We need a desktop five-axis soldering robot with two work tables, for contract electronics shops that solder connectors and wires all day. They run their own machines and pay for their own repairs, so changing a motor or a worn part has to be an hour's job on the bench. One table gets reloaded while the other is soldered. I expect 300 a year. We want to sell at about 6,000 euros, so parts and labour must stay near 3,000.

Strokes: 500 mm across, 300 mm front to back on either table, 100 mm up and down, and a full turn of the iron. Speeds are 600 mm/s level, 300 mm/s vertical and 180 degrees/s turning. Fixtures are 170 x 130 mm and weigh up to 10 kg each. The head should carry 5 kg, because some customers will hang their own tool on it. It must come back to a joint within 0.1 mm. Operators set the iron's lean anywhere from 15 to 35 degrees and don't want to re-teach the points afterwards. The tip runs at up to 500 C on solder wire of 0.3 to 1.5 mm, and we want a warning when the wire runs out or jams. The tip gets cleaned automatically. The head must not drop on a stop or a power cut.

It stands on a bench 900 mm wide and 800 mm deep, plugs included but loose leads aside, and no more than 900 mm high without the solder reel. Two people must be able to lift it, so under 70 kg. There's 230 V and 5 bar air on site. We have our own mills, lathes, laser, press brake and welding bay, and regular suppliers for castings, forgings, mouldings, extrusions, printed parts, gears, springs, grinding, coatings and circuit boards.

## Design

**What has to move, and what stays still**

The heaviest level move is a 10 kg fixture at 600 mm/s. The vertical axis lifts 5 kg plus its own slide and head, about 2.6 kg, so 7.6 kg or 75 N.

A bridge running front to back over fixed tables would sweep over the hands that reload them, and would have to accelerate the whole bridge. I fix the bridge and let each table run beneath it. The tip's line lies 75 mm behind mid-travel, so the rear half of the stroke covers the whole table and the front half brings it out. Fully forward, the table's rear edge is 115 mm ahead of the Z cover. Two tables in line would need 2 x (300 + 150) = 900 mm of depth, so they stand side by side, 260 mm apart.

An arm on one column would leave the front corner open, but the carriage weighs about 14 kg with its load and a reel of solder. With the beam's two 5 x 76.5 mm flanges, I is about 1.38 million mm4. As a cantilever 574 mm long it sags 140 x 574³ / (3 x 69,000 x 1.38 million) = 0.09 mm, nearly the whole error budget. Between two columns 648 mm apart it sags 0.008 mm. Two columns it is.

The width adds up from the stroke: 500 mm travel, 108 mm saddle, and at each end 3 mm overrun, a 25 mm buffer and an 8 mm cap. That makes 680 mm. The columns are only 28 mm wide but 120 mm deep, because the carriage hangs ahead of them.

**Belts and open-loop steppers**

A ball screw of 10 mm lead needs 3,600 rpm for 600 mm/s, where a stepper has little torque left, and servos would strain the cost. A 20-tooth, 3 mm pitch pulley moves 60 mm a turn, so 600 rpm is enough. At 6,400 microsteps a turn, one step is 0.009 mm.

- Tables: 1.2 N m on a 9.55 mm pitch radius gives 125 N, and I count on 60 N at full speed. With 11.6 kg moving, that is 5 m/s².
- X: 1.9 N m gives 199 N; I count on 195 N, and 95 N at speed. With 14 kg, that is nearly 7 m/s².
- Z: the same motor leaves 95 - 75 = 20 N to accelerate upwards. Two tension springs add an estimated 17 to 52 N over the stroke. A power-off brake of 2 N m holds 209 N at the belt against 75 N.
- R: 0.42 N m through 20 to 60 teeth gives about 1.2 N m.

A Z screw with its 114 mm motor and brake standing on top would make the machine 914 mm high. With a belt, the motor lies behind the back plate and the top stays at 800 mm.

All four linear axes share one pulley, idler fork, belt clamp and flag, so the operator stocks one set of spares. The belts are open lengths whose ends meet in the clamp, six grooves each.

The guides are sized by stiffness. X has two size 12 rails 55 mm apart with four blocks. The load hangs about 100 mm ahead, so 140 x 100 / 55 = 255 N falls on two blocks rated at 3.72 kN each. Each table runs on two size 15 rails, and Z on one with two blocks.

**Pointing the iron**

The tip hangs about 290 mm below the R bearings, whose centres are 25 mm apart. Play of 0.01 mm there would grow nearly twelvefold. Plain ball bearings with clearance would therefore fail the 0.1 mm, so I use a matched, preloaded angular contact pair, with two spacers ground to one length.

A pivot for the lean at the holder would move the tip at every change. Instead two screws slide in arc slots centred on the tip, from 10 to 40 degrees, and clamp there. The iron rides on two small guides and yields 5 mm against springs when it lands. The solder needle swings 45 degrees aside for a tip change, and a stop brings it back to its aim.

The element's thin stem keeps heat out of the holder: 10 mm² of stainless steel over 13.5 mm passes about 0.016 x 10 / 13.5 x 440 = 5 W.

The feeder sits on the Z unit, and a loose tube leads the wire to the needle. A toothed blade drives and pricks the wire against a grooved brass roller. One slotted optical switch sees the wire ahead of the drive, and another sees it bow behind. A bent tube blows the tip clean into a hood at the rear left, with a tray for the dross.

**Making 300 a year**

Long members repeat their section, so sides, columns, beam, Y channels, planks and long covers are 6063 extrusions, sawn and then milled where something seats or passes through. Castings would need patterns and the same milling. Rail seats and the motor pilot are cut in one set-up. Short blocks and plates are milled from 6061. Panels and boxes are laser-cut, and folded where they need a bend. Shafts, nuts and nozzles are turned. The pendant's case is printed in PA12, since 300 pairs of shells a year would pay slowly for a mould.

I buy motors, guides, belts, bearings, drivers, power supplies, the heating element and tips, all of catalogue kinds apart from the element.

**Wires, building and repair**

Head cables climb the left column and cross in an energy chain to a junction board on the Z unit, where they unplug. The iron's lead hangs free over the spool rod, and its loop takes up X, Z and R. Each contact of the stop button drops one of two relays in series and cuts the drivers' supply. One contact also disables the heater, the other shuts the Z brake.

Assembly starts with sides and columns on the base plate, then the electrics. The Y units come next, built apart on their stands, then the beam with its drive, the Z unit, chain, heater box and panels. Harnesses follow, then deck, covers and tables, the cleaner and the head, then the pendant, and last the outer leads. Each table's motor comes out through a hatch in the base. The front panel slides off to bare the table belts' tension screws.

**Check against the brief**

- Strokes: met singly, 500, 300, 300 and 100 mm and 360 degrees. At the bottom the tip just reaches the table. The full turn is missed at the ends of X: in the last 40 mm at the left and 5 mm at the right, an iron leaning 35 degrees strikes the column if its upper end turns towards it. Over the tables it clears the columns, but low down at the left table's outer edge it can strike the cleaner's hood and jet. Question to the buyer: may the controller bar these turns? If not, the columns must stand a little over 40 and 5 mm further out, and the whole cleaner must slide back by itself between cleanings.
- Speeds and loads: to be tested with full fixtures; the force figures above leave room.
- Fixtures: met, 170 x 130 mm fits on the tables' 190 x 150 mm. They have no fixture holes, so each customer drills his own.
- Return within 0.1 mm: to be tested. The slim columns are the weak spot. If their feet act as hinges, the pair gives about 1,350 N/mm sideways, so 95 N moves the bridge 0.07 mm, and the 195 N at low speed 0.14 mm, until the acceleration ends. The beam's twist comes on top. The head may have to settle before it lands: how long has to be worked out, and if the cycle can't spare it, the columns must be thicker.
- Lean: range met, 10 to 40 degrees. Keeping the taught points: missed. The 4.2 mm slots leave each M4 screw 0.1 mm either way, and seen from the tip the two screws are only 4.4 degrees apart, so the tip can shift by 0.1 / sin 2.2° = 2.6 mm. The points must be checked after each change. A close-fitting curved guide centred on the tip must lead the iron instead, with the screws only clamping; its length and play have to be worked out.
- Reloading: met. A table that is fully forward stands clear of the moving head, by 35 mm when the iron leans 35 degrees to the front.
- Tip at 500 C, and wire from 0.3 to 1.5 mm: to be tested. Nozzles, tube and needle have to match the wire.
- Tip cleaning: to be tested. The jet is within reach, 3 mm from the left end of X.
- Site: met, it runs on 230 V and 5 bar air.
- Wire warnings: run-out to be tested; jams missed for the thickest wire, to be tested for the rest. The motor pushes at most 0.42 / 0.012 = 35 N. Wire of 1.5 mm over the 18 mm free span is too stiff to bow at that, so the motor would stall unseen. Fine wire may slip past the beam. A wheel turned by the wire must be added behind the free span: if it stands still while the motor steps, the wire has jammed.
- No drop: holding met, 209 N against 75 N. How far the slide sinks before the brake bites is to be tested.
- Bench: met as drawn against 900 x 800 x 900 mm: 798 mm wide with the heater box and about 820 mm when the iron leans out at the right, about 677 mm deep with plugs, 800 mm high.
- Mass: met for the present model, 60 kg against 70. The guard and the other changes must stay within the 10 kg left.
- Repair in an hour: to be tested. A table motor comes out downwards, and reaches 65 mm below the machine's feet before its pulley is clear of the base. If the machine were tipped up for that, its 60 kg could fall on the fitter. So each machine comes with a stand of 40 x 40 x 2 mm steel tube, welded in our own bay, on which two people set it level, 200 mm above the bench. Rimmed pads hold the four feet, 560 mm apart across and 430 mm front to back. The stand's runners reach 110 mm beyond the feet at the front and back and are clamped to the bench. Its cross tubes join the runners at their ends, so the hatches are free from below.
- Cost: not shown. Parts and labour, with the guard, the stand and the other changes, have to be added up against 3,000 euros before release. Extrusions, belts with open-loop steppers and the printed pendant case serve it.

Two more points stay open. Without encoders, lost steps go unseen until the next homing, and the joints until then can miss the 0.1 mm. The controller must check its count at the home switches at each reload and cleaning, or the motors need encoders. R has no hard stop, so the controller must remember which way the lead is wound, and a head turned by hand with the power off would mislead it. A stop that allows one full turn and no more must be added.

There is no guard round the hot iron, though hands work beside it. A guard must enclose the head, and opening it must do all that the stop button does; how the tables pass it without trapping a hand has to be worked out.

**Not to be sold with a bare iron**

The model below has none of these changes yet. The guard, the lean's guide, the wire wheel, R's stop and the check for lost steps hold up its release; the full turn waits for the buyer. The stand is a loose kit and is not drawn in the model.

design.py (build123d, millimetres) builds the pieces and their assembly, and ends with product, the parts list, where each made piece names the folder of its shop programs. Its other words: bodies: what moves as one, the first standing still; joins: how the copies of a body hold; joints: a tree, each at 0 in the pose drawn; stops: copies that meet at the end of a range; couples: gears, screws, belts and cables; springs: their two ends; cables: drawn only; order: each copy with the way it comes from, and how far; show: about six seconds of the product at work; carries: the load of its use; yearly: how many are made in a year; spec: the ratings, loads, sizes and flows of such a product; drives: what moves each axis; tools: tool points with their payload; harnesses: wires and cables with their ends, holds and runs, cut to length. Part 1 of 5:

FILE: design.py
"""Desktop five-axis soldering robot with two tables: X 500, Y1 and Y2 300, Z 100, R 360 degrees."""

import math
from collections import defaultdict
from contextlib import contextmanager
from functools import partial

from build123d import *


X, Y, Z = Vector(1, 0, 0), Vector(0, 1, 0), Vector(0, 0, 1)
ADD, CUT = Mode.ADD, Mode.SUBTRACT


def both(half, middle=0):
    return middle - half, middle + half


def grid(xs, ys, zs):
    """Every point that the given x, y and z values make."""
    xs, ys, zs = ([v] if isinstance(v, (int, float)) else v for v in (xs, ys, zs))
    return [(x, y, z) for x in xs for y in ys for z in zs]


def row(count, pitch, middle=0):
    return [middle + (k - (count - 1) / 2) * pitch for k in range(count)]


def triangle(r):
    return [(r * math.cos(math.radians(a)), r * math.sin(math.radians(a)), 0) for a in (90, 210, 330)]


def moved(points, shift):
    return [tuple(Vector(p) + shift) for p in points]


def frame(origin, z_dir=Z, x_dir=None):
    return Plane(origin, x_dir=x_dir, z_dir=z_dir).location


# ---------------------------------------------------------------- sizes

SHEET, PLATE, BEND = 1.52, 3.04, 1.6  # the two sheet gauges, and the inside radius of the thin one
EDGE_BREAK = 0.2  # on the cut edges of sheets and extrusions that are too large for the tumbler
BOARD, WASHER, LOCK_WASHER = 1.6, 0.8, 0.5
PITCH = {2: 0.4, 3: 0.5, 4: 0.7, 5: 0.8, 6: 1, 8: 1.25}  # ISO 261 coarse
CLEAR = {2: 2.4, 3: 3.4, 4: 4.5, 5: 5.5, 6: 6.6, 8: 9}  # ISO 273 medium
CLINCH = {3: 4.2, 4: 5.4}  # holes for self-clinching nuts and spacers
SINK = {3: 6.5, 4: 8.2, 5: 9.5}  # counterbores for ISO 4762
DOWEL_TIGHT, DOWEL_SLIP, DOWEL_IN = 3.99, 4.03, 8  # reamed seats for ISO 2338 4 m6 x 12, and its pressed length
DOWEL_SLOT, DOWEL_FLOAT = 4.05, 0.75  # the milled slot for the second dowel of a pair: its width, and its room each way along the pair
KEY_WAY = 13.5  # passes the head of an ISO 4762 M8 on its driver

# Base
HALF, FRONT, REAR, DECK = 340, -305, 278.5, 135
FOOT_H, BASE_T, BASE_FRONT = 20, 9.53, -246  # base plate
FLOOR, SKIRT = FOOT_H + BASE_T, FOOT_H - SHEET
SLOPE, CHIN, SETBACK, DECK_FRONT = 39, 54, 12, -248
NOSE = [(FRONT + SLOPE, DECK), (FRONT, DECK - SLOPE), (FRONT, CHIN), (FRONT + SETBACK, CHIN), (FRONT + SETBACK, SKIRT)]
SIDE_IN, SIDE_WEB, SIDE_TOP, SIDE_FOOT, SLOT_X = 310, 5, 12, 8.5, 324
PLANK_T, LEDGE, SEAM = 5, 12, 0.8  # the seams take up the widths of planks and channels as extruded
BAR_T, BAR_LOW = 8, 101  # cross bars
DECK_REAR = REAR - BAR_T
SIDE_SCREW_Y, PLANK_SCREW_Y = (-220, -80, 60, 238), (-230, 10, 252)
SIDE_DOWEL_Y, SIDE_SLOT_DEPTH = (-190, 125), 5
FEET = grid(both(280), (-195, 235), FOOT_H)
PANEL_SCREWS = grid(row(3, 250), -239, SKIRT)
REAR_SIDE_SCREWS = [(SIDE_IN + 4.5, DECK - 6), (HALF - 6, FLOOR + SIDE_FOOT / 2)]
REAR_BAR_SCREWS = grid(row(3, 220), REAR, 118)
BUTTON_X, STOP_X, ROCKER_X, SOCKET_X, SWITCH_Z = (87, 134, 181, 275), 228, (135, 228), -236, 36
STRIP = frame((0, FRONT + 18, DECK - SLOPE + 18), (0, -1, 1), X)  # the buttons' line on the slope
LOWER_PANEL = frame((0, FRONT + SETBACK, SWITCH_Z), -Y, X)
PANEL_SOCKET = LOWER_PANEL * Pos(SOCKET_X, 0, 0)
FAN_AT, INLET_AT, SERIAL_AT, AIR_AT = (215, 68), (288, 68), (40, 68), (-20, 50)  # x, z on the rear panel
FAN_PITCH, SUB_PITCH, JACK_H = 50, 25, 5

# Inside the base
SUPPLY_AT, BOARD_AT, VALVE_AT = (170, 10), (0, -60), (-130, 95)
EARTH_POINTS = {
    f"{name}_earth": (x, y, FLOOR)
    for name, x, y in (("inlet", 296, 170), ("supply", 192, -155), ("heater", 160, -200), ("front", 100, -237), ("rear", 306, 205))
}
FRONT_EARTH, REAR_EARTH = (20, -268, FOOT_H), (320, REAR, 95)
DRIVEN = ("X", "Z", "R", "FEED", "Y2", "Y1")  # the drivers, from front to rear
DRIVER_X, DRIVER_Y, DRIVER_H, DRIVER_HOLES = -248, row(6, 34, -65), 56, both(48)
CONTROL_SIZE, CONTROL_HOLES = (130, 220), grid(both(59), row(3, 104), 0)
SUPPLY_HOLES, VALVE_HOLES, STANDOFF = grid(both(75), both(25), 0), grid(0, both(17), 0), 10
MAINS_TIES = dict(mains_rear=(262, 130), mains_front=(262, -170), switched=(208, -175), heater_front=(-307, -165), heater_rear=(-307, 110))
MAINS_CROSS_TIES = dict(heater_right=(95, -215), heater_left=(-195, -215))
DUCT_AT, DUCT_L, DUCT_HOLES = ((262, -20, 90), (-50, -215, 0)), 260, grid(both(120), 0, 0)

# Belt drive shared by Y1, Y2, X and Z: origin on the motor's flange, z along its shaft, x towards the idler
LANE, SADDLE_Z, BELT_Z, BELT_W = 7, 36, 19.35, 15
HTD = dict(pitch=3, back=0.8, land=0.38, tooth=1.15, groove=2.1)  # HTD 3M
GT2 = dict(pitch=2, back=0.38, land=0.25, tooth=0.7, groove=1.3)
DRIVE_TEETH, PULLEY_Z, PULLEY_FACE, PULLEY_RIM, IDLER_Z = 20, 2.5, 16.3, 1.2, 10
IDLER_L, IDLER_FLOAT, IDLER_SEAT, PIN_SEAT = PULLEY_FACE + 2 * PULLEY_RIM, 0.1, 10.99, 4.97
NEMA23, NEMA17 = both(23.57), both(15.5)  # NEMA 23 and NEMA 17 hole patterns
PILOT23, PILOT17 = 38.2, 22.1
LOCK_X, LOCK_Y, FORK_TAIL, JACK_X, JACK_Z = 28, both(6.5), 16, 45, 24
CLAMP_TOP, CLAMP_BACK, FLAG_REACH = grid(both(4), 5, SADDLE_Z), 10.25, 31
CLAMP_CROSS = grid(both(10), CLAMP_BACK, 32)
CLAMP_TEETH, CLAMP_HALF = 12, 18
SENSOR_HOLES, SENSOR_FOOT, SENSOR_WAY, BUFFER_H = both(9.5), 2.5, 6.5, 10
END_BUFFER_D, END_BUFFER_L, END_BUFFER_STUD, OVERRUN = 16, 25, 6, 3  # a saddle meets its buffer so far past the end of its travel
FLAG_NOSE = 26.5  # its top passes under an idler's upper flange while the buffer yields
SENSOR_SEAT, SENSOR_POCKET = LANE - 2, 10  # sunk, so that its screws stay 2 mm under a belt that runs on the lower flanges
MOTOR_L, BRAKE_L = {"Table": 56, "Gantry": 76}, 38
# profile rails: rail width, height, hole pitch, screw, land under its head; block height, gap, width, length, steel length, hole pitches, thread depth
RAIL15 = dict(w=15, h=15, pitch=60, m=4, land=9.7, top=28, gap=4.3, wide=34, long=61.4, steel=39.4, bx=26, by=26, deep=5)
RAIL12 = dict(w=12, h=8, pitch=25, m=3, land=3.5, top=13, gap=3, wide=27, long=45.4, steel=32.4, bx=20, by=20, deep=3.5)
RAIL9 = dict(w=9, h=6.5, pitch=20, m=3, land=3, top=10, gap=2, wide=20, long=28.9, steel=18.9, bx=10, by=15, deep=3)

# Y units, in the drive's frame
Y_CENTRES, Y_TRAVEL, Y_POSES = both(130), 300, (68, -97)
Y_MOTOR, Y_FLOOR, Y_SPAN = 233, 103, 444
Y_RAIL_L, Y_RAILS, Y_SEAT, CHANNEL = 372, both(34), SADDLE_Z - RAIL15["top"], 56
Y_ENDS = (Y_MOTOR - DECK_REAR, Y_MOTOR - DECK_FRONT)
Y_SENSOR = Y_MOTOR + Y_TRAVEL / 2 + FLAG_REACH
Y_SADDLE_HALF, Y_BUFFER_Z = 32, SADDLE_Z + END_BUFFER_D / 2
Y_BRACKET_T, Y_BRACKET_L, Y_BRACKET_FOOT, Y_BRACKET_HOLES = 12, 48, Y_SEAT + 8, grid(both(17), 0, Y_SEAT)
Y_BRACKETS = [Pos(x, Y_RAILS[0], 0) for x in both(Y_TRAVEL / 2 + Y_SADDLE_HALF + OVERRUN + END_BUFFER_L + Y_BRACKET_T / 2, Y_MOTOR)]
STAND_X, CHANNEL_SCREWS, CHANNEL_END_Z = both(170, Y_MOTOR), both(47.3), 5
STAND_ARCH, STAND_DOWEL = 32, 38
Y_COVER, Y_COVER_TOP, Y_COVER_LIP, SKIN, LEGS = 60, 64, 50, 2.5, both(44)
Y_CAPS = (Y_ENDS[0] - BAR_T / 2, Y_ENDS[1] + BAR_T / 2)
Y_COVER_SCREW_Z = Y_COVER_LIP + 5.5
Y_CAP_SINK, Y_CAP_SINK_DEPTH = 6.4, 6.5  # counterbores for ISO 4762 M3 that leave the caps walls of 0.8
TABLE_W, TABLE_L, TABLE_T, TABLE_Z = 190, 150, 10, 69
TABLE_SCREWS, TABLE_DOWELS = grid(both(22), both(66), TABLE_Z), grid(0, both(66), TABLE_Z)  # dowels

# Bridge
COLUMN_W, COLUMN_D, COLUMN_Y, PORTS = 28, 120, 212, row(3, 52)
FOOT_DOWELS, TOP_DOWELS = grid(-8, PORTS[::2], 0), grid(-8, PORTS[1], 0)  # in the column
BEAM_Z, BEAM, CAP_T = 547, 45, 8
BEAM_LOW, BEAM_TOP = both(BEAM, BEAM_Z)
X_TRAVEL, X_POSE = 500, 46
X_MOTOR, X_WEB, X_SPAN, X_CLAMP = 300, 202, 591, -8
X_DRIVE = frame((X_MOTOR, X_WEB, BEAM_Z), -Y, -X)
X_RAIL_L, X_RAILS, X_BLOCKS, X_SEAT = 630, both(27.5), both(36), SADDLE_Z - RAIL12["top"]
X_ENDS, BEAM_BACK, BEAM_WALL = both(HALF - CAP_T, X_MOTOR), X_WEB - REAR, 5
X_SENSOR = X_MOTOR + X_TRAVEL / 2 + X_CLAMP + FLAG_REACH
X_BUFFER = (0, 0, 42)  # on the inside of each beam cap, between the idler fork and the cover
X_COVER, X_COVER_TOP, X_COVER_LIP, X_COVER_SCREWS = 41, 54, 46, both(14)
X_FACE, X_HORN = 57, 46.5  # where the saddle's two horns meet the Z unit
HORN_SCREWS, HORN_DOWELS = grid(both(47), both(X_HORN), X_FACE), grid(0, both(X_HORN), X_FACE)
CAP_SCREWS = [*grid(0, both(38), 12), *grid(0, both(40), BEAM_BACK + 3.5)]
LID_SCREWS = grid(row(4, 200, X_MOTOR), both(40), BEAM_BACK)
CHAIN_Y, CHAIN_H, CHAIN_W, CHAIN_PITCH, CHAIN_START = 235, 22, 40, 27.5, -222.5
CHAIN_TURNS = [0] * 15 + [18, 54, 90, 126, 162] + [180] * 4  # each link's heading
GROMMET_X, GROMMET_L, GROMMET_W = -290, 28, 22
CHAIN_END, CHAIN_RISE, CHAIN_TAB, CHAIN_TIE, CHAIN_HOLES = 80, 89, 17, 33, both(11)

# Z unit: origin under the middle of the back plate's rear face
Z_UNIT = Pos(X_POSE, X_WEB - X_FACE, 0)
Z_TRAVEL, Z_POSE = 100, 5
Z_HALF, Z_DEPTH, Z_LOW, Z_TOP, Z_BEVEL, WALL = 59, 105, 486, 800, 10, 8
Z_IN = Z_HALF - SHEET
Z_BELT_X, Z_MOTOR, Z_SPAN, Z_CLAMP = 28, 763, 228, 75
Z_DRIVE = frame((Z_BELT_X, 0, Z_MOTOR), -Y, -Z)
Z_SENSOR = Z_CLAMP - Z_POSE - FLAG_REACH
R_X, R_Y = -17, -70
Z_RAIL_L, Z_RAIL_Z, Z_BLOCKS = 232, 636, (650, 713)
Z_BUFFERS = grid(R_X - 11, -WALL, both(124, Z_RAIL_Z))
SLIDE_FRONT = -SADDLE_Z - WALL
SPRING_X, SPRING_Y, SPRING_LOW, SPRING_TOP, POST_NECK = (-40, 5.5), -22, 625, 777, 3
TOP_SCREWS, FOOT_SCREWS = grid((-26, 42), -WALL / 2, Z_TOP), grid((-38, 10), -WALL / 2, Z_LOW)
COVER_SCREWS = [(-WALL / 2, 530), (-WALL / 2, 575), (-85, Z_LOW + WALL / 2), (-85, Z_TOP - WALL / 2)]  # y, z on each side
HOOD_DEPTH, HOOD_LOW, HOOD_SCREWS = MOTOR_L["Gantry"] + BRAKE_L + 6, 706, [(15, Z_TOP - WALL / 2), (100, Z_TOP - WALL / 2)]
BRACKET_SCREWS, BRACKET_LEFT, SHELF = grid((0, 50), 0, (612, 655)), -111, BEAM_TOP + CHAIN_RISE
PASS_Z = 627  # the notch by which the R wiring leaves
JUNCTION = frame((-30, STANDOFF, 748), Y, -X)
JUNCTION_SIZE, JUNCTION_HOLES = (50, 78), grid(both(20), both(34), 0)
HOUSING, HOUSING_LOW, HOUSING_H, HOUSING_LIP, CAP_NIP = 26, 562, 40, 3, 0.3
HOUSING_SCREWS, CAP_HOLES = grid(both(20), HOUSING, (8, 22)), grid(both(20), both(20), HOUSING_H)
R_AXIS = Pos(R_X, R_Y, HOUSING_LOW)
SHAFT_D, SHAFT_LOW, SHAFT_TOP, SPACER_L = 14, -117, 75, 13
JOURNAL_D, NOTCH_FLAT, NOTCH_L = 12, 5.2, 7  # where the head sits
R_TEETH, R_SPAN, R_PULLEY_Z, DISC_Z, R_PLATE_Z, R_PLATE_T = 60, 48.3, 49, 65, 67, 6
R_PLATE_SCREWS = grid((35, 61), HOUSING, R_PLATE_Z + R_PLATE_T / 2)
R_SENSOR_X, R_SENSOR_Z = -34, DISC_Z + 8.5
R_BRACKET_SCREWS = grid(R_SENSOR_X, HOUSING + WALL / 2, (74, 90))
LOOP_FIXED, LOOP_MOVING = (-Z_IN, -20, 690), (R_SENSOR_X, -3, 128)  # the ties at the ends of the R wiring's loop

# Head: origin at the tip, z along the iron once it is tilted
TIP_Z, TILT, TILT_RANGE, CUSHION = 277, 20, (10, 40), 5
HEAD_HALF, HEAD_LOW, HEAD_H, ARC_T = 42, HOUSING_LOW + SHAFT_LOW - TIP_Z, 18, 6
ARC_SCREWS, PINCH = grid(-HEAD_HALF, both(6), HEAD_LOW + HEAD_H / 2), (11, 12, HEAD_LOW + HEAD_H / 2)
FLAT, CROSS_Z, GUIDE_X, GUIDE_Z, GUIDE_L = 17.5, (110, 144), both(31), 127, 40
CROSS_T = 7.5
CROSS_BACK = FLAT + CROSS_T
TILT_FACE, LUG_Z = CROSS_BACK + RAIL9["top"], (CROSS_Z[1] + CUSHION, CROSS_Z[1] + 16)
GUIDE_RAIL_Z = LUG_Z[0] - GUIDE_L / 2 - 0.5
TILT_SCREWS, HOLDER_SCREWS = grid(-HEAD_HALF, TILT_FACE + WALL / 2, (112, 148)), grid(0, FLAT, (127, 139))
CUSHION_POSTS, SPRING_POCKET = grid(GUIDE_X, FLAT + CROSS_T / 2, CROSS_Z[1]), 7
POST_RELIEF = both(4.5, GUIDE_X[0]), both(PINCH[1]), (HEAD_LOW, HEAD_LOW + 3)  # under the clamp, for the left post's head at the steepest tilt
HOLDER_Z, HOLDER_BORE, HOLDER_BAND, GRIP_Z, GRIP_ANGLES = (88, 180), 22, 19.5, 128, (-130, -50)
LINER_Z, STUB_BORE, FLANGE_T = 100, 9, 1.5
FLANGE_Z, FLANGE_HOLES = HOLDER_Z[0] - FLANGE_T, triangle(9)
HEATER_R, HEATER_Z, TIP_R = 3, (22, 56), 4.1  # the element's pin, and the tip round it
RING_Z, RING_T, ROD_X, ROD_Y, ROD_Z = 94, 8, -28, -10, (44, 108)
ROD_R, RING_TURN = math.hypot(ROD_X, ROD_Y), math.degrees(math.atan(ROD_Y / ROD_X))
RING_PINCH, ROD_SEAT, ROD_CLAMP_R, NEEDLE_Z, NEEDLE_LEAN = (29.5, -6, RING_T / 2), 4.03, 6, 34, 39
HOLDER_WAIST, ROD_NECK, STOP_T, NEEDLE_SWING = 18, 4, 6, 45  # the needle's return stop
STOP_FACE = ROD_R * math.cos(math.radians(NEEDLE_SWING / 2)) - HOLDER_WAIST
HEAD, TILTED = Z_UNIT * Pos(R_X, R_Y, TIP_Z), Rot(TILT, 0, 0)
NEEDLE = Pos(ROD_X, 0, NEEDLE_Z) * Rot(0, -NEEDLE_LEAN, 0)

# Feeder: origin on the wire's line, on the plate's face, level with the wheel
MOUNT_T, MOUNT_FRONT, MOUNT_LOW = 6, -70, 646
MOUNT_SCREWS = [(-WALL / 2, 690), (-WALL / 2, 748), (-30, Z_TOP - WALL / 2)]  # y, z
SPOOL_AT, SPOOL_L, COLLAR_L = (-Z_IN - MOUNT_T, -53, 781), 100, 14
FEEDER_AT, WIRE_Y, WHEEL_X, WHEEL_R = (-117, -62, 681), -18.5, 12.25, 11.5
FEEDER_EDGE = -Z_IN - MOUNT_T - FEEDER_AT[0]
FEEDER_SCREWS = grid(FEEDER_EDGE, WALL / 2, (-8, 40))
ROLLER_R, ROLLER_GROOVE, ROLLER_ROOT, ROLLER_ANGLE = 6, 0.6, 0.1, 80  # the V groove's depth
END_PLAY = 0.15  # of lever and roller on their shoulder screws; together they keep the blade's edge within the groove's mouth
PIVOT, ROLLER_X, LEVER_T = (-10, 0, 21), WHEEL_X - WHEEL_R - ROLLER_R, 16 - END_PLAY
PRESS_Y, PRESS_Z, PRESS_SEAT, PRESS_TIP = -8, 36, -8, 6
INLET_SCREWS, OUTLET_SCREWS = [(6, 0, 51), (16, 0, 46)], grid(0, 0, (-39, -48))
JAM_SENSOR_Z, JAM_GAP = -28, 18
GUIDE_BLOCK_Z, GUIDE_BLOCK_D, RUN_OUT_AT = (13, 20, 27.6), 33, (-WIRE_Y, WIRE_Y, 23.8)  # underside, step and top; depth; the switch's foot
GUIDE_BLOCK_SCREWS, RUN_OUT_WAY = grid((7, 19), 0, 16.5), (41, 0, 24)
NOZZLE_BORE, NOZZLE_MOUTH = 1.7, 2.5
TUBE_PORT, TUBE_D = (0, WIRE_Y, -54), 3

# Heater box, on the left column
BOX_W, BOX_Y, BOX_Z = 116, (140, 290), (293, 561)
BOX_X = -HALF - BOX_W / 2
BOX_SCREWS = grid(-HALF, (COLUMN_Y + PORTS[0], COLUMN_Y + PORTS[2]), (320, 470))
BOX_LID_SCREWS = grid(-HALF - BOX_W, (BOX_Y[0] + 11, BOX_Y[1] - 11), (BOX_Z[0] + 25, BOX_Z[1] - 25))
BOX_FEET = grid(both(42, BOX_X), (BOX_Y[0] + 18, BOX_Y[1] - 18), BOX_Z[0])
BOX_PASS, BOX_SWITCH, IRON_SOCKET = (COLUMN_Y - 26, 345), (-430, 375), (-372, 325)
BOX_EARTH, TIP_EARTH = grid((-425, -400), BOX_Y[1] - SHEET, 312)
LID_EARTH, LID_BOND = (-440, BOX_Y[1] - SHEET, 372), (SHEET - HALF - BOX_W, 205, 310)
IRON_OUTLET = frame((IRON_SOCKET[0], BOX_Y[1] - SHEET, IRON_SOCKET[1]), Y, -X)
HEATER_BOARD, HEATER_SIZE, HEATER_HOLES = frame((BOX_X, BOX_Y[0] + 8 + BOARD, 475), -Y, X), (84, 100), grid(both(37), both(45), 0)
DISPLAY_Y, HEATER_KEYS = 19, grid(row(3, 19), -20, BOARD)
HEATER_SUPPLY, HEATER_SUPPLY_HOLES = frame((BOX_X + 3, BOX_Y[1] - SHEET, 475), -Y, -Z), grid(both(58.5), both(38.5), 0)

# Tip cleaner: origin on the deck, under the tip's path
CLEANER = Pos(-264, 75, DECK)
HOOD_W, HOOD_H, HOOD_WALL, HOOD_Y = 50.8, 101.6, 3.175, (-13, 73)
CLEANER_SCREWS, HOOD_FIXINGS = grid(-SLOT_X - CLEANER.position.X, (-32, 30), PLATE), grid(0, (2, 58), 0)
JET_Y, JET_H, JET_D, JET_WALL, JET_RISE, JET_BEND, JET_ANGLE, JET_END = -42, 18, 6.35, 0.9, 56, 12.7, 100, 10
TRAY_STOP = (-HOOD_W / 2, HOOD_Y[1] - 6, 72)  # a thumb screw keeps the tray against the blast
TRAY_T, TRAY_BEND, TRAY_SIDE, TRAY_TAB = 0.76, 0.8, 20, 22  # thin, so that its corner reliefs keep the dross in
JET_FIXINGS = grid(both(14), JET_Y, 0)

# Pendant: origin under its middle
PENDANT = Pos(-288, -125, DECK)
PENDANT_L, PENDANT_HEAD, PENDANT_GRIP, PENDANT_H, PENDANT_SPLIT, PENDANT_WALL = 95, 61, 42, 28, 17, 2.4
PENDANT_BOARD_Z = PENDANT_SPLIT - BOARD / 2
PENDANT_POSTS = [*grid(both(31), -82, 0), *grid(both(48), (30, 80), 0)]
KEYS, KEY_SIZE, SCREEN_Y = grid(row(4, 15), row(6, 14, -31), 0), (12, 10), 55
JOG_Y, JOG_R = -3, 14  # four of the keys form a round jog pad
FERRITE = frame((-291, -326, 112), (0, 0.62, 0.79))
PENDANT_SOCKET = frame((0, PENDANT_WALL + 0.6 - PENDANT_L, PENDANT_SPLIT), -Y, X)
PENDANT_PORT = PENDANT_SOCKET * Pos(0, 0, SHEET)  # the outside of the wall that the jack posts clamp


# ---------------------------------------------------------------- features


def shape(*corners, r=0):
    """A sketch through corners (u, v) or (u, v, radius); r rounds all the others."""
    radii = {c[:2]: c[2] if len(c) > 2 else r for c in corners}
    with BuildSketch(mode=Mode.PRIVATE) as sketch:
        Polygon(*radii, align=None)
        for radius in sorted(set(radii.values()) - {0}):
            spots = [c for c in radii if radii[c] == radius]
            fillet([v for v in sketch.vertices() if any(math.dist((v.X, v.Y), c) < 1e-4 for c in spots)], radius)
    return sketch.sketch


def mirrored(*corners):
    """The corners of one half, followed by their mirror images across the v axis."""
    return [*corners, *[(-c[0], *c[1:]) for c in reversed(corners)]]


def panel(us, vs, r=0):
    return shape((us[0], vs[0]), (us[1], vs[0]), (us[1], vs[1]), (us[0], vs[1]), r=r)


def slot(a, b, width):
    with BuildSketch(mode=Mode.PRIVATE) as sketch:
        with Locations(((a[0] + b[0]) / 2, (a[1] + b[1]) / 2)):
            SlotCenterToCenter(math.dist(a, b), width, rotation=math.degrees(math.atan2(b[1] - a[1], b[0] - a[0])))
    return sketch.sketch


def flutes(middles, width, top):
    """Corners of shallow grooves in a face at v = top, from +u to -u."""
    return [
        (u + du, top - dv, 0)
        for u in reversed(middles)
        for du, dv in ((width / 2, 0), (width / 2 - 0.6, 0.4), (0.6 - width / 2, 0.4), (-width / 2, 0))
    ]


def folded(line, t=SHEET, r=BEND):
    """The section of a folded sheet that lies to the left of the line."""
    ways = [(Vector(b) - Vector(a)).normalized() for a, b in zip(line, line[1:])]
    near, far = [], []
    for point, before, after in zip(line, [ways[0], *ways], [*ways, ways[-1]]):
        turn = before.cross(after).Z
        across = Vector(point) + Z.cross(before + after) * t / (1 + before.dot(after))
        radii = (0, 0) if abs(turn) < 1e-9 else (r + t, r) if turn > 0 else (r, r + t)
        near.append((*point, radii[0]))
        far.append((across.X, across.Y, radii[1]))
    return shape(*near, *reversed(far))


def prism(axis, sketch, ends, mode=ADD):
    """Extrudes a sketch between two places on an axis; its u, v are y, z for x, x, z for y and x, y for z."""
    plane, way = {"x": (Plane.YZ, X), "y": (Plane.XZ, Y), "z": (Plane.XY, Z)}[axis]
    extrude(Pos(way * min(ends)) * plane.location * sketch, amount=abs(ends[1] - ends[0]), dir=way, mode=mode)


def block(xs, ys, zs, mode=ADD):
    with Locations((min(xs), min(ys), min(zs))):
        Box(*(abs(b - a) for a, b in (xs, ys, zs)), align=Align.MIN, mode=mode)


def spin(*profile, mode=ADD):
    """Revolves corners (radius, z) about z."""
    revolve(Plane.XZ * shape(*profile), Axis.Z, mode=mode)


def boss(points, out, d, height, mode=ADD):
    with Locations(*[frame(p, out) for p in points]):
        Cylinder(d / 2, height, align=(Align.CENTER, Align.CENTER, Align.MIN), mode=mode)


def hexagon(flats, zs, mode=ADD):
    corner = flats / math.sqrt(3)
    prism("z", shape(*[(corner * math.cos(k * math.pi / 3), corner * math.sin(k * math.pi / 3)) for k in range(6)]), zs, mode)


def drill(points, out, d, depth):
    """Holes from points on a face that looks along out."""
    boss(points, -out, d, depth, CUT)


def tap(points, out, m, depth, blind=True):
    drill(points, out, m, depth)
    if blind:
        drill(points, out, round(m - PITCH[m], 1), depth + 2 * PITCH[m])


def ream(points, out, d, depth):
    drill(points, out, d, depth)
    drill(points, out, round(d - 0.2, 1), depth + 1)


def counterbore(points, out, m, sink, depth):
    drill(points, out, CLEAR[m], depth)
    drill(points, out, SINK[m], sink)


def lead_in(points, out, d, size=0.5):
    with Locations(*[frame(p, out) for p in points]):
        Cone(d / 2, d / 2 + size, size, align=(Align.CENTER, Align.CENTER, Align.MAX), mode=CUT)


def countersink(points, out, m, depth):
    drill(points, out, CLEAR[m], depth)
    lead_in(points, out, CLEAR[m], (2.24 * m - CLEAR[m]) / 2)  # ISO 10642


def cut_edges(sheet, t=SHEET):
    """Where both faces of a sheet meet its cut faces, which are those with an edge across the thickness."""
    across = {edge for edge in sheet.edges() if abs(edge.length - t) < 1e-4}
    return [edge for face in sheet.faces() if across & set(face.edges()) for edge in face.edges() if edge not in across]


def sawn_edges(extrusion, axis):
    first, *_, last = extrusion.edges().group_by(axis)
    return first + last


def break_edges(edges, size):
    if size:
        chamfer(edges, size)


def placed(location, points):
    return [tuple((location * Pos(p)).position) for p in points]


def rail_holes(rail, length, middle=0):
    return row(int((length - 10) // rail["pitch"]) + 1, rail["pitch"], middle)


def block_holes(rail, xs, ys, z):
    return [p for x in xs for y in ys for p in grid(both(rail["bx"] / 2, x), both(rail["by"] / 2, y), z)]


def drive_holes(span, sensor, motor_depth, blind, at=Location()):
    """What a belt drive needs of the plate that carries it: motor, home switch and idler fork."""
    up = Plane(at).z_dir
    drill(placed(at, [(0, 0, 0)]), -up, PILOT23, WALL)
    lead_in(placed(at, [(0, 0, 0)]), -up, PILOT23)
    tap(placed(at, grid(NEMA23, NEMA23, 0)), -up, 5, motor_depth, blind)
    pocket = slot(*[(sensor, y) for y in SENSOR_HOLES], SENSOR_POCKET)
    extrude(at * Pos(0, 0, SENSOR_SEAT) * pocket, amount=WALL - SENSOR_SEAT, dir=up, mode=CUT)
    tap(placed(at, grid(sensor, SENSOR_HOLES, LANE)), up, 3, LANE, False)
    drill(placed(at, [(sensor, 0, LANE)]), up, SENSOR_WAY, LANE)
    tap(placed(at, grid(span + LOCK_X, LOCK_Y, LANE)), up, 4, LANE, False)


def sub_cutout(at):
    """Panel cut-out for a D-sub socket of shell size E (IEC 60807-3)."""
    extrude(at * panel(both(9.3), both(5.2), 2), amount=2 * SHEET, both=True, mode=CUT)
    drill(placed(at, grid(both(SUB_PITCH / 2), 0, 0)), Plane(at).z_dir, 3.2, SHEET)


def on_rear(spot):
    return frame((spot[0], REAR + SHEET, spot[1]), Y, -X)


ORIGIN = [(0, 0, 0)]


# ---------------------------------------------------------------- base


def y_drive(centre):
    return frame((centre, Y_MOTOR, Y_FLOOR), Z, -Y)


SUPPLY = Pos(*SUPPLY_AT, FLOOR) * Rot(0, 0, -90)
CONTROL = Pos(*BOARD_AT, FLOOR + STANDOFF)
VALVE = Pos(*VALVE_AT, FLOOR)
DUCTS = [Pos(x, y, FLOOR) * Rot(0, 0, turn) for x, y, turn in DUCT_AT]
STAND_FEET = [(x, y, FLOOR) for c in Y_CENTRES for x, y, _ in placed(y_drive(c), grid(STAND_X, CHANNEL_SCREWS, 0))]
BASE_DOWELS = grid(both(SLOT_X), SIDE_DOWEL_Y, FLOOR)
STAND_SEATS = [(x, y, FLOOR) for c in Y_CENTRES for x, y, _ in placed(y_drive(c), grid(STAND_X, STAND_DOWEL, 0))]
DRIVER_SCREWS = grid([DRIVER_X + x for x in DRIVER_HOLES], DRIVER_Y, FLOOR)


HATCH_HOLES = grid(both(38), 0, FOOT_H)
HATCHES = [Pos(x, Y_MOTOR, 0) for x in Y_CENTRES]


def make_base_plate(edge=EDGE_BREAK):
    with BuildPart() as plate:
        prism("z", panel(both(HALF - SIDE_WEB - 0.5), (BASE_FRONT, REAR - 0.3), 3), (FOOT_H, FLOOR))
        for hatch in HATCHES:  # each table's motor is unscrewed and drawn out from below
            prism("z", hatch * panel(both(30), both(30), 3), (FOOT_H, FLOOR), CUT)
        break_edges(cut_edges(plate, BASE_T), edge)
        drill(grid(both(SLOT_X), SIDE_SCREW_Y, FLOOR), Z, CLEAR[6], BASE_T)
        drill(STAND_FEET, Z, CLEAR[5], BASE_T)
        drill(BASE_DOWELS, Z, DOWEL_TIGHT, BASE_T)
        drill(STAND_SEATS, Z, DOWEL_SLIP, BASE_T)
        tap([(x, y, FLOOR) for x, y in (MAINS_TIES | MAINS_CROSS_TIES).values()], Z, 3, BASE_T, False)
        tap(FEET, -Z, 8, BASE_T, False)
        drill(placed(SUPPLY, SUPPLY_HOLES), Z, CLEAR[4], BASE_T)
        tap([*DRIVER_SCREWS, *moved(placed(CONTROL, CONTROL_HOLES), -Z * STANDOFF), *placed(VALVE, VALVE_HOLES)], Z, 3, BASE_T, False)
        tap([*EARTH_POINTS.values(), *[p for duct in DUCTS for p in placed(duct, DUCT_HOLES)]], Z, 4, BASE_T, False)
        tap(moved(PANEL_SCREWS, Z * SHEET), -Z, 4, BASE_T, False)
        tap([p for hatch in HATCHES for p in placed(hatch, HATCH_HOLES)], -Z, 4, BASE_T, False)
        break_edges([mouth for mouth in plate.edges().group_by(Axis.Z)[0] if mouth.is_closed], edge)
    return plate.part


def make_motor_hatch():
    with BuildPart() as hatch:
        prism("z", panel(both(45), both(35), 4), (SKIRT, FOOT_H))
        drill(HATCH_HOLES, Z, CLEAR[4], SHEET)
    return hatch.part


def side_section(hand):
    """Channel with a T-slot on top, a ledge for the deck and a rebate for the base plate; hand is 1 on the right."""
    web, under, ledge = HALF - SIDE_WEB, DECK - SIDE_TOP, DECK - PLANK_T
    t_slot = [(SLOT_X + u, DECK - v) for u, v in mirrored((2.6, 0), (2.6, 2), (4.8, 2), (4.8, 6.5))]
    groove = [(HALF, CHIN - 1, 0), (HALF - 0.8, CHIN, 0), (HALF, CHIN + 1, 0)]
    corners = [
        (web, SKIRT),
        (HALF, SKIRT),
        *groove,
        (HALF, DECK),
        *t_slot,
        (SIDE_IN, DECK),
        (SIDE_IN, ledge, 0),
        (SIDE_IN - LEDGE, ledge),
        (SIDE_IN - LEDGE, under),
    ]
    corners += [(web, under, 2), (web, FLOOR + SIDE_FOOT, 2), (SIDE_IN + 4, FLOOR + SIDE_FOOT), (SIDE_IN + 4, FLOOR), (web, FLOOR)]
    return shape(*[(hand * c[0], *c[1:]) for c in corners], r=0.4)


def side_dowels(hand):
    """Where the base plate's pair of dowels and the column's pair enter a side, each from front to rear."""
    x = hand * SLOT_X
    return grid(x, SIDE_DOWEL_Y, FLOOR), [(x + hand * u, COLUMN_Y + v, DECK) for u, v, _ in FOOT_DOWELS]


def side(hand, edge):
    with BuildPart() as part:
        prism("y", side_section(hand), (FRONT, REAR))
        block((hand * (SIDE_IN - 2 * LEDGE), hand * (HALF - SIDE_WEB)), (FRONT, DECK_FRONT + 0.2), (0, DECK), CUT)
        cheek = shape((REAR, DECK), *NOSE[:3], (*NOSE[3], 7.5), NOSE[4], (REAR, SKIRT))
        prism("x", cheek, both(HALF + 1), Mode.INTERSECT)
        nose = part.edges().filter_by_position(Axis.Y, FRONT - 1, FRONT + SLOPE).filter_by(Plane.YZ)
        break_edges(nose.filter_by(lambda line: abs(line.center().Z - CHIN) > SETBACK), edge)
        x = hand * SLOT_X
        tap(grid(x, SIDE_SCREW_Y, FLOOR), -Z, 6, SIDE_FOOT, False)
        ports = [COLUMN_Y + y for y in PORTS]
        drill(grid(x, ports, DECK), Z, CLEAR[8], SIDE_TOP)
        drill(grid(x, ports, FLOOR), -Z, KEY_WAY, SIDE_FOOT)
        (base_slot, base_hole), (column_slot, column_hole) = side_dowels(hand)
        drill([base_hole], -Z, DOWEL_SLIP, SIDE_FOOT)
        drill([column_hole], Z, DOWEL_SLIP, SIDE_TOP)
        for (u, v, z), inward in ((base_slot, 1), (column_slot, -1)):  # the holes locate, the slots only align
            prism("z", slot(*[(u, y) for y in both(DOWEL_FLOAT, v)], DOWEL_SLOT), (z, z + inward * SIDE_SLOT_DEPTH), CUT)
        for y in both(26, COLUMN_Y):  # cable ways into the column
            prism("z", panel(both(9, x), both(17, y), 5), (DECK - SIDE_TOP, DECK), CUT)
        tap(grid(hand * (SIDE_IN - LEDGE / 2), PLANK_SCREW_Y, DECK - PLANK_T), Z, 3, SIDE_TOP - PLANK_T, False)
        tap([(hand * u, REAR, v) for u, v in REAR_SIDE_SCREWS], Y, 4, 8)
    return part.part


def make_left_side(edge=EDGE_BREAK):
    return side(-1, edge)


def make_right_side(edge=EDGE_BREAK):
    return side(1, edge)


def make_front_panel(edge=EDGE_BREAK):
    with BuildPart() as part:
        prism("x", folded([(DECK_FRONT, DECK), *NOSE, (BASE_FRONT + 15, SKIRT)]), both(HALF - SIDE_WEB - 0.3))
        break_edges(cut_edges(part), edge)
        drill(placed(STRIP, grid(BUTTON_X, 0, 0)), Plane(STRIP).z_dir, 19.2, SHEET)
        drill(placed(STRIP, [(STOP_X, 0, 0)]), Plane(STRIP).z_dir, 22.3, SHEET)
        with Locations(*[LOWER_PANEL * Pos(x, 0) for x in ROCKER_X]):
            Box(28.5, 22, 2 * SHEET, mode=CUT)
        sub_cutout(PANEL_SOCKET)
        for x in [c + leg for c in Y_CENTRES for leg in LEGS]:  # open slots: it slides off to bare the belts' jack screws
            prism("z", slot((x, DECK_FRONT - BAR_T / 2), (x, DECK_FRONT + BAR_T), 3.8), (DECK - SHEET, DECK), CUT)
        drill(PANEL_SCREWS, -Z, 5.2, SHEET)
        drill([FRONT_EARTH], Z, CLINCH[4], SHEET)
    return part.part


REAR_SCREWS = moved([*REAR_BAR_SCREWS, *[(hand * x, REAR, z) for hand in both(1) for x, z in REAR_SIDE_SCREWS]], Y * SHEET)
FAN_SCREWS = placed(on_rear(FAN_AT), grid(both(FAN_PITCH / 2), both(FAN_PITCH / 2), 0))


def make_rear_panel(edge=EDGE_BREAK):
    with BuildPart() as part:
        faces = (REAR, REAR + SHEET)
        prism("y", panel(both(HALF), (SKIRT, DECK), 2), faces)
        for u in row(7, 7.5):  # fan grille
            reach = math.sqrt(26**2 - u**2)
            prism("y", slot((FAN_AT[0] + u, FAN_AT[1] - reach), (FAN_AT[0] + u, FAN_AT[1] + reach), 4.5), faces, CUT)
        for x in row(10, 9, -245):  # air intake
            prism("y", slot((x, 48), (x, 92), 4.5), faces, CUT)
        break_edges(cut_edges(part), edge)
        drill([*REAR_SCREWS, *FAN_SCREWS], Y, CLEAR[4], SHEET)
        prism("y", panel(both(13.75, INLET_AT[0]), both(16, INLET_AT[1]), 0.5), faces, CUT)  # IEC 60320 C14 with fuse
        sub_cutout(on_rear(SERIAL_AT))
        drill([on_rear(AIR_AT).position], Y, 16.2, SHEET)
        drill([REAR_EARTH], -Y, CLINCH[4], SHEET)
    return part.part


BAR_SCREW_X = [c + x for c in Y_CENTRES for x in CHANNEL_SCREWS]


def cross_bar(top, jacks):
    with BuildPart() as bar:
        block(both(SIDE_IN - LEDGE - 1), (-BAR_T, 0), (BAR_LOW, top))
        counterbore(grid(BAR_SCREW_X, -BAR_T, Y_FLOOR + CHANNEL_END_Z), -Y, 4, 4.2, BAR_T)
        tap(grid([c + x for c in Y_CENTRES for x in LEGS], -BAR_T / 2, top), Z, 3, 8)
        if jacks:
            drill(grid(Y_CENTRES, 0, Y_FLOOR + JACK_Z), Y, CLEAR[4], BAR_T)
        else:
            tap(moved(REAR_BAR_SCREWS, -Y * REAR), Y, 4, BAR_T, False)
    return bar.part


def make_front_bar():
    return cross_bar(DECK - SHEET, True)


def make_rear_bar():
    return cross_bar(DECK, False)


MIDDLE_PLANK = Y_CENTRES[1] - CHANNEL
OUTER_PLANK = (SIDE_IN - Y_CENTRES[1] - CHANNEL) / 2
PLANK_X, PLANK_ENDS = SIDE_IN - OUTER_PLANK, (DECK_FRONT + 0.4, DECK_REAR - 0.4)


def plank_section(half):
    edge = half - SEAM
    return shape((-edge, -PLANK_T), (edge, -PLANK_T), (edge, 0), *flutes(row(3, 36), 18, 0), (-edge, 0), r=0.4)


def plank_screws(half):
    return grid(both(half - LEDGE / 2), PLANK_SCREW_Y, 0)


def plank(half, edge, air=False):
    with BuildPart() as part:
        prism("y", plank_section(half), PLANK_ENDS)
        break_edges(sawn_edges(part, Axis.Y), edge)
        countersink(plank_screws(half), Z, 3, PLANK_T)
        if air:
            drill([(CLEANER.position.X + PLANK_X, CLEANER.position.Y + JET_Y, 0)], Z, 16, PLANK_T)
    return part.part


def make_left_plank(edge=EDGE_BREAK):
    return plank(OUTER_PLANK, edge, air=True)


def make_middle_plank(edge=EDGE_BREAK):
    return plank(MIDDLE_PLANK, edge)


def make_right_plank(edge=EDGE_BREAK):
    return plank(OUTER_PLANK, edge)


def circuit_board(size, holes):
    with BuildPart() as board:
        prism("z", panel(both(size[0] / 2), both(size[1] / 2), 2), (0, BOARD))
        drill(holes, -Z, 3.2, BOARD)
    return board.part


def make_control_board():
    return circuit_board(CONTROL_SIZE, CONTROL_HOLES)


def make_junction_board():
    return circuit_board(JUNCTION_SIZE, JUNCTION_HOLES)


def make_heater_board():
    return circuit_board(HEATER_SIZE, HEATER_HOLES)


# ---------------------------------------------------------------- belt drive


def make_idler_spacer():
    """Keeps the inner rings apart, so that no thrust passes through the balls."""
    return sleeve(5.1, 6.8, IDLER_L - 2 * 5)


def make_idler_fork():
    low, high = IDLER_Z - 0.5, IDLER_Z + IDLER_L + 0.5 + IDLER_FLOAT
    with BuildPart() as fork:
        outline = [
            (-8, LANE),
            (32, LANE),
            (32, FORK_TAIL),
            (20.5, FORK_TAIL, 3.3),
            (20.5, 33),
            (-8, 33),
            (-8, high),
            (13.5, high, 3.3),
            (13.5, low, 3.3),
            (-8, low),
        ]
        prism("y", shape(*outline), both(12))
        for y in LOCK_Y:
            prism("z", slot((LOCK_X - 2, y), (40, y), 5), (LANE, FORK_TAIL + 1), CUT)
        drill([(0, 0, 33)], Z, PIN_SEAT, 33 - LANE)
        lead_in([(0, 0, 33)], Z, PIN_SEAT, 0.3)
        tap([(20.5, 0, JACK_Z)], X, 4, 8, False)
    return fork.part


def make_belt_clamp():
    land = DRIVE_TEETH * HTD["pitch"] / math.tau - HTD["land"]
    with BuildPart() as clamp:
        prism(
            "x",
            shape((SHEET / 2, 11.5), (land, 11.5), (land, 28), (CLAMP_BACK, 28), (CLAMP_BACK, SADDLE_Z), (SHEET / 2, SADDLE_Z)),
            both(CLAMP_HALF + 0.3),
        )
        for x in row(CLAMP_TEETH, HTD["pitch"]):  # half of the grooves take each end of the belt
            prism("y", slot((x, 9), (x, 26.9), 2), (land - 1.3, land), CUT)
        tap(CLAMP_TOP, Z, 3, 6.5)
        drill(CLAMP_CROSS, Y, CLEAR[3], CLAMP_BACK)
    return clamp.part


def make_clamp_plate():
    with BuildPart() as plate:
        prism("y", panel(both(CLAMP_HALF), (11.5, 35.7), 1), (CLAMP_BACK, CLAMP_BACK + PLATE))
        tap(CLAMP_CROSS, -Y, 3, PLATE, False)
    return plate.part


def make_home_flag():
    low = SENSOR_SEAT + 16
    with BuildPart() as flag:
        prism("y", shape((-15, low), (FLAG_REACH, low), (FLAG_REACH, FLAG_NOSE), (15, 35.7), (-15, 35.7), r=1), both(SHEET / 2))
        drill(CLAMP_CROSS, Y, CLEAR[3], 2 * CLAMP_BACK)
    return flag.part


# ---------------------------------------------------------------- Y units


def y_channel_section(stock=0):
    """Channel with two rail seats, each against a shoulder, and a ledge for the deck on each side."""
    shoulder, top, ledge = Y_RAILS[1] + RAIL15["w"] / 2 - stock, DECK - Y_FLOOR, DECK - Y_FLOOR - PLANK_T
    outside = [(CHANNEL, 0), (CHANNEL, ledge - 5), (CHANNEL + LEDGE, ledge - 5), (CHANNEL + LEDGE, ledge), (CHANNEL, ledge, 0), (CHANNEL, top)]
    inside = [(CHANNEL - 3, top), (CHANNEL - 3, 10), (shoulder, 10, 0), (shoulder, Y_SEAT + stock, 0), (20, Y_SEAT + stock, 0), (20, LANE)]
    return shape(*mirrored(*outside, *inside), r=0.4)


def make_y_channel():
    with BuildPart() as channel:
        prism("x", y_channel_section(), Y_ENDS)
        drive_holes(Y_SPAN, Y_SENSOR, Y_SEAT, False)
        tap(grid(rail_holes(RAIL15, Y_RAIL_L, Y_MOTOR), Y_RAILS, Y_SEAT), Z, 4, Y_SEAT, False)
        tap([p for bracket in Y_BRACKETS for p in placed(bracket, Y_BRACKET_HOLES)], Z, 5, Y_SEAT, False)
        counterbore(grid(STAND_X, CHANNEL_SCREWS, 10), Z, 5, 4, 10)
        drill(grid(STAND_X, STAND_DOWEL, 0), -Z, DOWEL_SLIP, Y_SEAT)
        tap(grid([Y_MOTOR - y for y in PLANK_SCREW_Y], both(CHANNEL + LEDGE / 2), DECK - Y_FLOOR - PLANK_T), Z, 3, 5, False)
        for x, out in zip(Y_ENDS, (-X, X)):
            tap(grid(x, CHANNEL_SCREWS, CHANNEL_END_Z), out, 4, 10)
    return channel.part


def make_channel_stand():
    low = FLOOR - Y_FLOOR
    with BuildPart() as stand:
        prism("x", shape(*mirrored((STAND_ARCH, -16, 8), (STAND_ARCH, low), (CHANNEL, low), (CHANNEL, 0))), both(6))
        tap(grid(0, CHANNEL_SCREWS, 0), Z, 5, 12)
        tap(grid(0, CHANNEL_SCREWS, low), -Z, 5, 12)
        for z, out in ((0, Z), (low, -Z)):
            drill([(0, STAND_DOWEL, z)], out, DOWEL_TIGHT, DOWEL_IN + 2)
    return stand.part


def make_buffer_bracket():
    """Stands against the rail's shoulder, and holds the buffer level with the saddle, above the guide block's end cap."""
    foot, post = Y_BRACKET_L / 2, Y_BRACKET_T / 2
    outline = mirrored((foot, Y_SEAT), (foot, Y_BRACKET_FOOT), (post, Y_BRACKET_FOOT, 3.3), (post, Y_BUFFER_Z + END_BUFFER_D / 2))
    with BuildPart() as bracket:
        prism("y", shape(*outline), both(RAIL15["w"] / 2))
        drill(Y_BRACKET_HOLES, -Z, CLEAR[5], Y_BRACKET_FOOT - Y_SEAT)
        tap([(post, 0, Y_BUFFER_Z)], X, 4, Y_BRACKET_T, False)
    return bracket.part


Y_SADDLE_TOP = SADDLE_Z + 10


def make_y_saddle():
    with BuildPart() as saddle:
        prism("x", shape(*mirrored((71, SADDLE_Z), (71, TABLE_Z), (Y_COVER + 1.2, TABLE_Z), (Y_COVER + 1.2, Y_SADDLE_TOP))), both(Y_SADDLE_HALF))
        counterbore(block_holes(RAIL15, [0], Y_RAILS, Y_SADDLE_TOP), Z, 4, 4.2, 10)
        counterbore(moved(CLAMP_TOP, Z * 10), Z, 3, 5.5, 10)
        tap(TABLE_SCREWS, Z, 5, 13)
        ream(TABLE_DOWELS, Z, 4, DOWEL_IN)
    return saddle.part


def make_table():
    with BuildPart() as table:
        prism("z", panel(both(TABLE_L / 2), both(TABLE_W / 2), 2), (TABLE_Z, TABLE_Z + TABLE_T))
        counterbore(moved(TABLE_SCREWS, Z * TABLE_T), Z, 5, 5.5, TABLE_T)
        ream(TABLE_DOWELS, -Z, DOWEL_SLIP, 5)
    return table.part


def cover_section(half, lip, top, bands):
    inner = [(SKIN - half, lip), (SKIN - half, top - SKIN), (half - SKIN, top - SKIN), (half - SKIN, lip)]
    return shape((half, lip), (half, top, 1.5), *flutes(bands, 18, top), (-half, top, 1.5), (-half, lip), *inner, r=0.4)


def y_cover_section():
    return cover_section(Y_COVER, Y_COVER_LIP, Y_COVER_TOP, row(3, 36))


def make_y_cover(edge=EDGE_BREAK):
    with BuildPart() as cover:
        prism("x", y_cover_section(), (Y_ENDS[0] - BAR_T, Y_ENDS[1] + BAR_T))
        break_edges(sawn_edges(cover, Axis.X), edge)
        for hand in both(1):
            drill(grid(Y_CAPS, hand * Y_COVER, Y_COVER_SCREW_Z), Y * hand, CLEAR[3], SKIN)
    return cover.part


def make_cover_stand():
    low = DECK - Y_FLOOR
    with BuildPart() as stand:
        prism(
            "x",
            shape(*mirrored((LEGS[1] + 3.5, low), (LEGS[1] + 3.5, Y_COVER_LIP), (LEGS[1] - 3.5, Y_COVER_LIP), (LEGS[1] - 3.5, low + 4, 2.5))),
            both(BAR_T / 2),
        )
        drill(grid(0, LEGS, Y_COVER_LIP), Z, CLEAR[3], Y_COVER_LIP - low)
    return stand.part


def make_cover_cap():
    half, top = Y_COVER - SKIN, Y_COVER_TOP - SKIN
    with BuildPart() as cap:
        prism("x", shape(*mirrored((half, Y_COVER_LIP), (half, top, 1))), both(BAR_T / 2))
        drill(grid(0, LEGS, top), Z, CLEAR[3], top - Y_COVER_LIP)
        drill(grid(0, LEGS, top), Z, Y_CAP_SINK, Y_CAP_SINK_DEPTH)
        for hand in both(1):
            tap([(0, hand * half, Y_COVER_SCREW_Z)], Y * hand, 3, 7)
    return cap.part


# ---------------------------------------------------------------- bridge

COLUMN_H = BEAM_LOW - DECK

def column_section():
    """Two cable chambers between three screw ports; the origin is the middle port, the outside faces +x."""
    outer = HALF - SLOT_X
    inner = outer - COLUMN_W
    ribs = flutes(both(26), 22, 0)
    with BuildSketch(mode=Mode.PRIVATE) as section:
        add(
            shape(
                (outer, COLUMN_D / 2),
                *[(outer + v, u, 0) for u, v, _ in ribs],
                (outer, -COLUMN_D / 2),
                (inner, -COLUMN_D / 2),
                *[(inner - v, -u, 0) for u, v, _ in ribs],
                (inner, COLUMN_D / 2),
                r=1.5,
            )
        )
        for y in both(26):
            add(panel((inner + 3.5, outer - 3.5), both(19, y), 3), mode=CUT)
        with Locations(*[(0, y) for y in PORTS]):
            Circle(3.4, mode=CUT)
    return section.sketch


def make_right_column():
    with BuildPart() as column:
        prism("z", column_section(), (0, COLUMN_H))
        tap(grid(0, PORTS, 0), -Z, 8, 21, False)
        tap(grid(0, PORTS, COLUMN_H), Z, 8, 21, False)
        drill(FOOT_DOWELS, -Z, DOWEL_TIGHT, DOWEL_IN + 2)
        drill(moved(TOP_DOWELS, Z * COLUMN_H), Z, DOWEL_TIGHT, DOWEL_IN + 2)
    return column.part


LEFT_COLUMN, RIGHT_COLUMN = Pos(-SLOT_X, COLUMN_Y, DECK) * Rot(0, 0, 180), Pos(SLOT_X, COLUMN_Y, DECK)


def make_left_column():
    with BuildPart() as column:
        add(make_right_column())
        tap(placed(LEFT_COLUMN.inverse(), BOX_SCREWS), X, 5, 8)
        y, z = COLUMN_Y - BOX_PASS[0], BOX_PASS[1] - DECK
        prism("x", slot(*[(y, v) for v in both(GROMMET_L / 2, z)], GROMMET_W), (8, HALF - SLOT_X), CUT)  # into the heater box
    return column.part


def beam_section(stock=0):
    """H section: two rail ribs in front of the web, the motor and cable chamber behind it."""
    shoulder, wall = X_RAILS[1] + RAIL12["w"] / 2 - stock, BEAM - BEAM_WALL
    chamber = [(wall, 0, 2), (wall, BEAM_BACK + 7), (35, BEAM_BACK + 7), (35, BEAM_BACK), (BEAM, BEAM_BACK)]
    rib = [
        (BEAM, 34),
        (BEAM - 2.5, 34),
        (BEAM - 2.5, X_SEAT + 2),
        (shoulder, X_SEAT + 2, 0),
        (shoulder, X_SEAT + stock, 0),
        (20, X_SEAT + stock, 0),
        (20, LANE),
    ]
    return shape(*mirrored(*chamber, *rib), r=0.4)


BEAM_BOLTS = grid(both(SLOT_X), [COLUMN_Y + y for y in PORTS[1:]], BEAM_LOW + BEAM_WALL)
CHAIN_FOOT = grid(CHAIN_START - CHAIN_TAB, [CHAIN_Y + y for y in CHAIN_HOLES], BEAM_TOP)
BEAM_DOWELS = [p for column in (LEFT_COLUMN, RIGHT_COLUMN) for p in placed(column, moved(TOP_DOWELS, Z * COLUMN_H))]
CHAIN_FOOT_TIE = (CHAIN_START - CHAIN_TIE, CHAIN_Y, BEAM_TOP)


def make_beam():
    inside = X_DRIVE.inverse()
    with BuildPart() as beam:
        prism("x", beam_section(), X_ENDS)
        drive_holes(X_SPAN, X_SENSOR, 8.5, True)
        tap(grid(rail_holes(RAIL12, X_RAIL_L, X_MOTOR)[::2], X_RAILS, X_SEAT), Z, 3, 7.5)
        tap(LID_SCREWS, -Z, 3, 6)
        for x, out in zip(X_ENDS, (-X, X)):
            tap(moved(CAP_SCREWS, X * x), out, 3, 7.5)
        drill(placed(inside, BEAM_BOLTS), -Y, CLEAR[8], BEAM_WALL)
        drill(placed(inside, [(x, y, BEAM_TOP) for x, y, _ in BEAM_BOLTS]), -Y, KEY_WAY, BEAM_WALL)
        drill(placed(inside, BEAM_DOWELS), Y, DOWEL_SLIP, BEAM_WALL)
        tap(placed(inside, [CHAIN_FOOT_TIE]), -Y, 3, BEAM_WALL, False)
        tap(placed(inside, CHAIN_FOOT), -Y, 4, BEAM_WALL, False)
        prism(
            "y", slot(*[(x, X_WEB - CHAIN_Y) for x in both(GROMMET_L / 2, X_MOTOR - GROMMET_X)], GROMMET_W), (-BEAM, BEAM_WALL - BEAM), CUT
        )  # cable way to the chain
        prism(
            "y", panel(both(8, X_MOTOR + SLOT_X - 1.5), both(16, X_WEB - COLUMN_Y - 26), 5), (BEAM - BEAM_WALL, BEAM), CUT
        )  # and from the column
    return beam.part
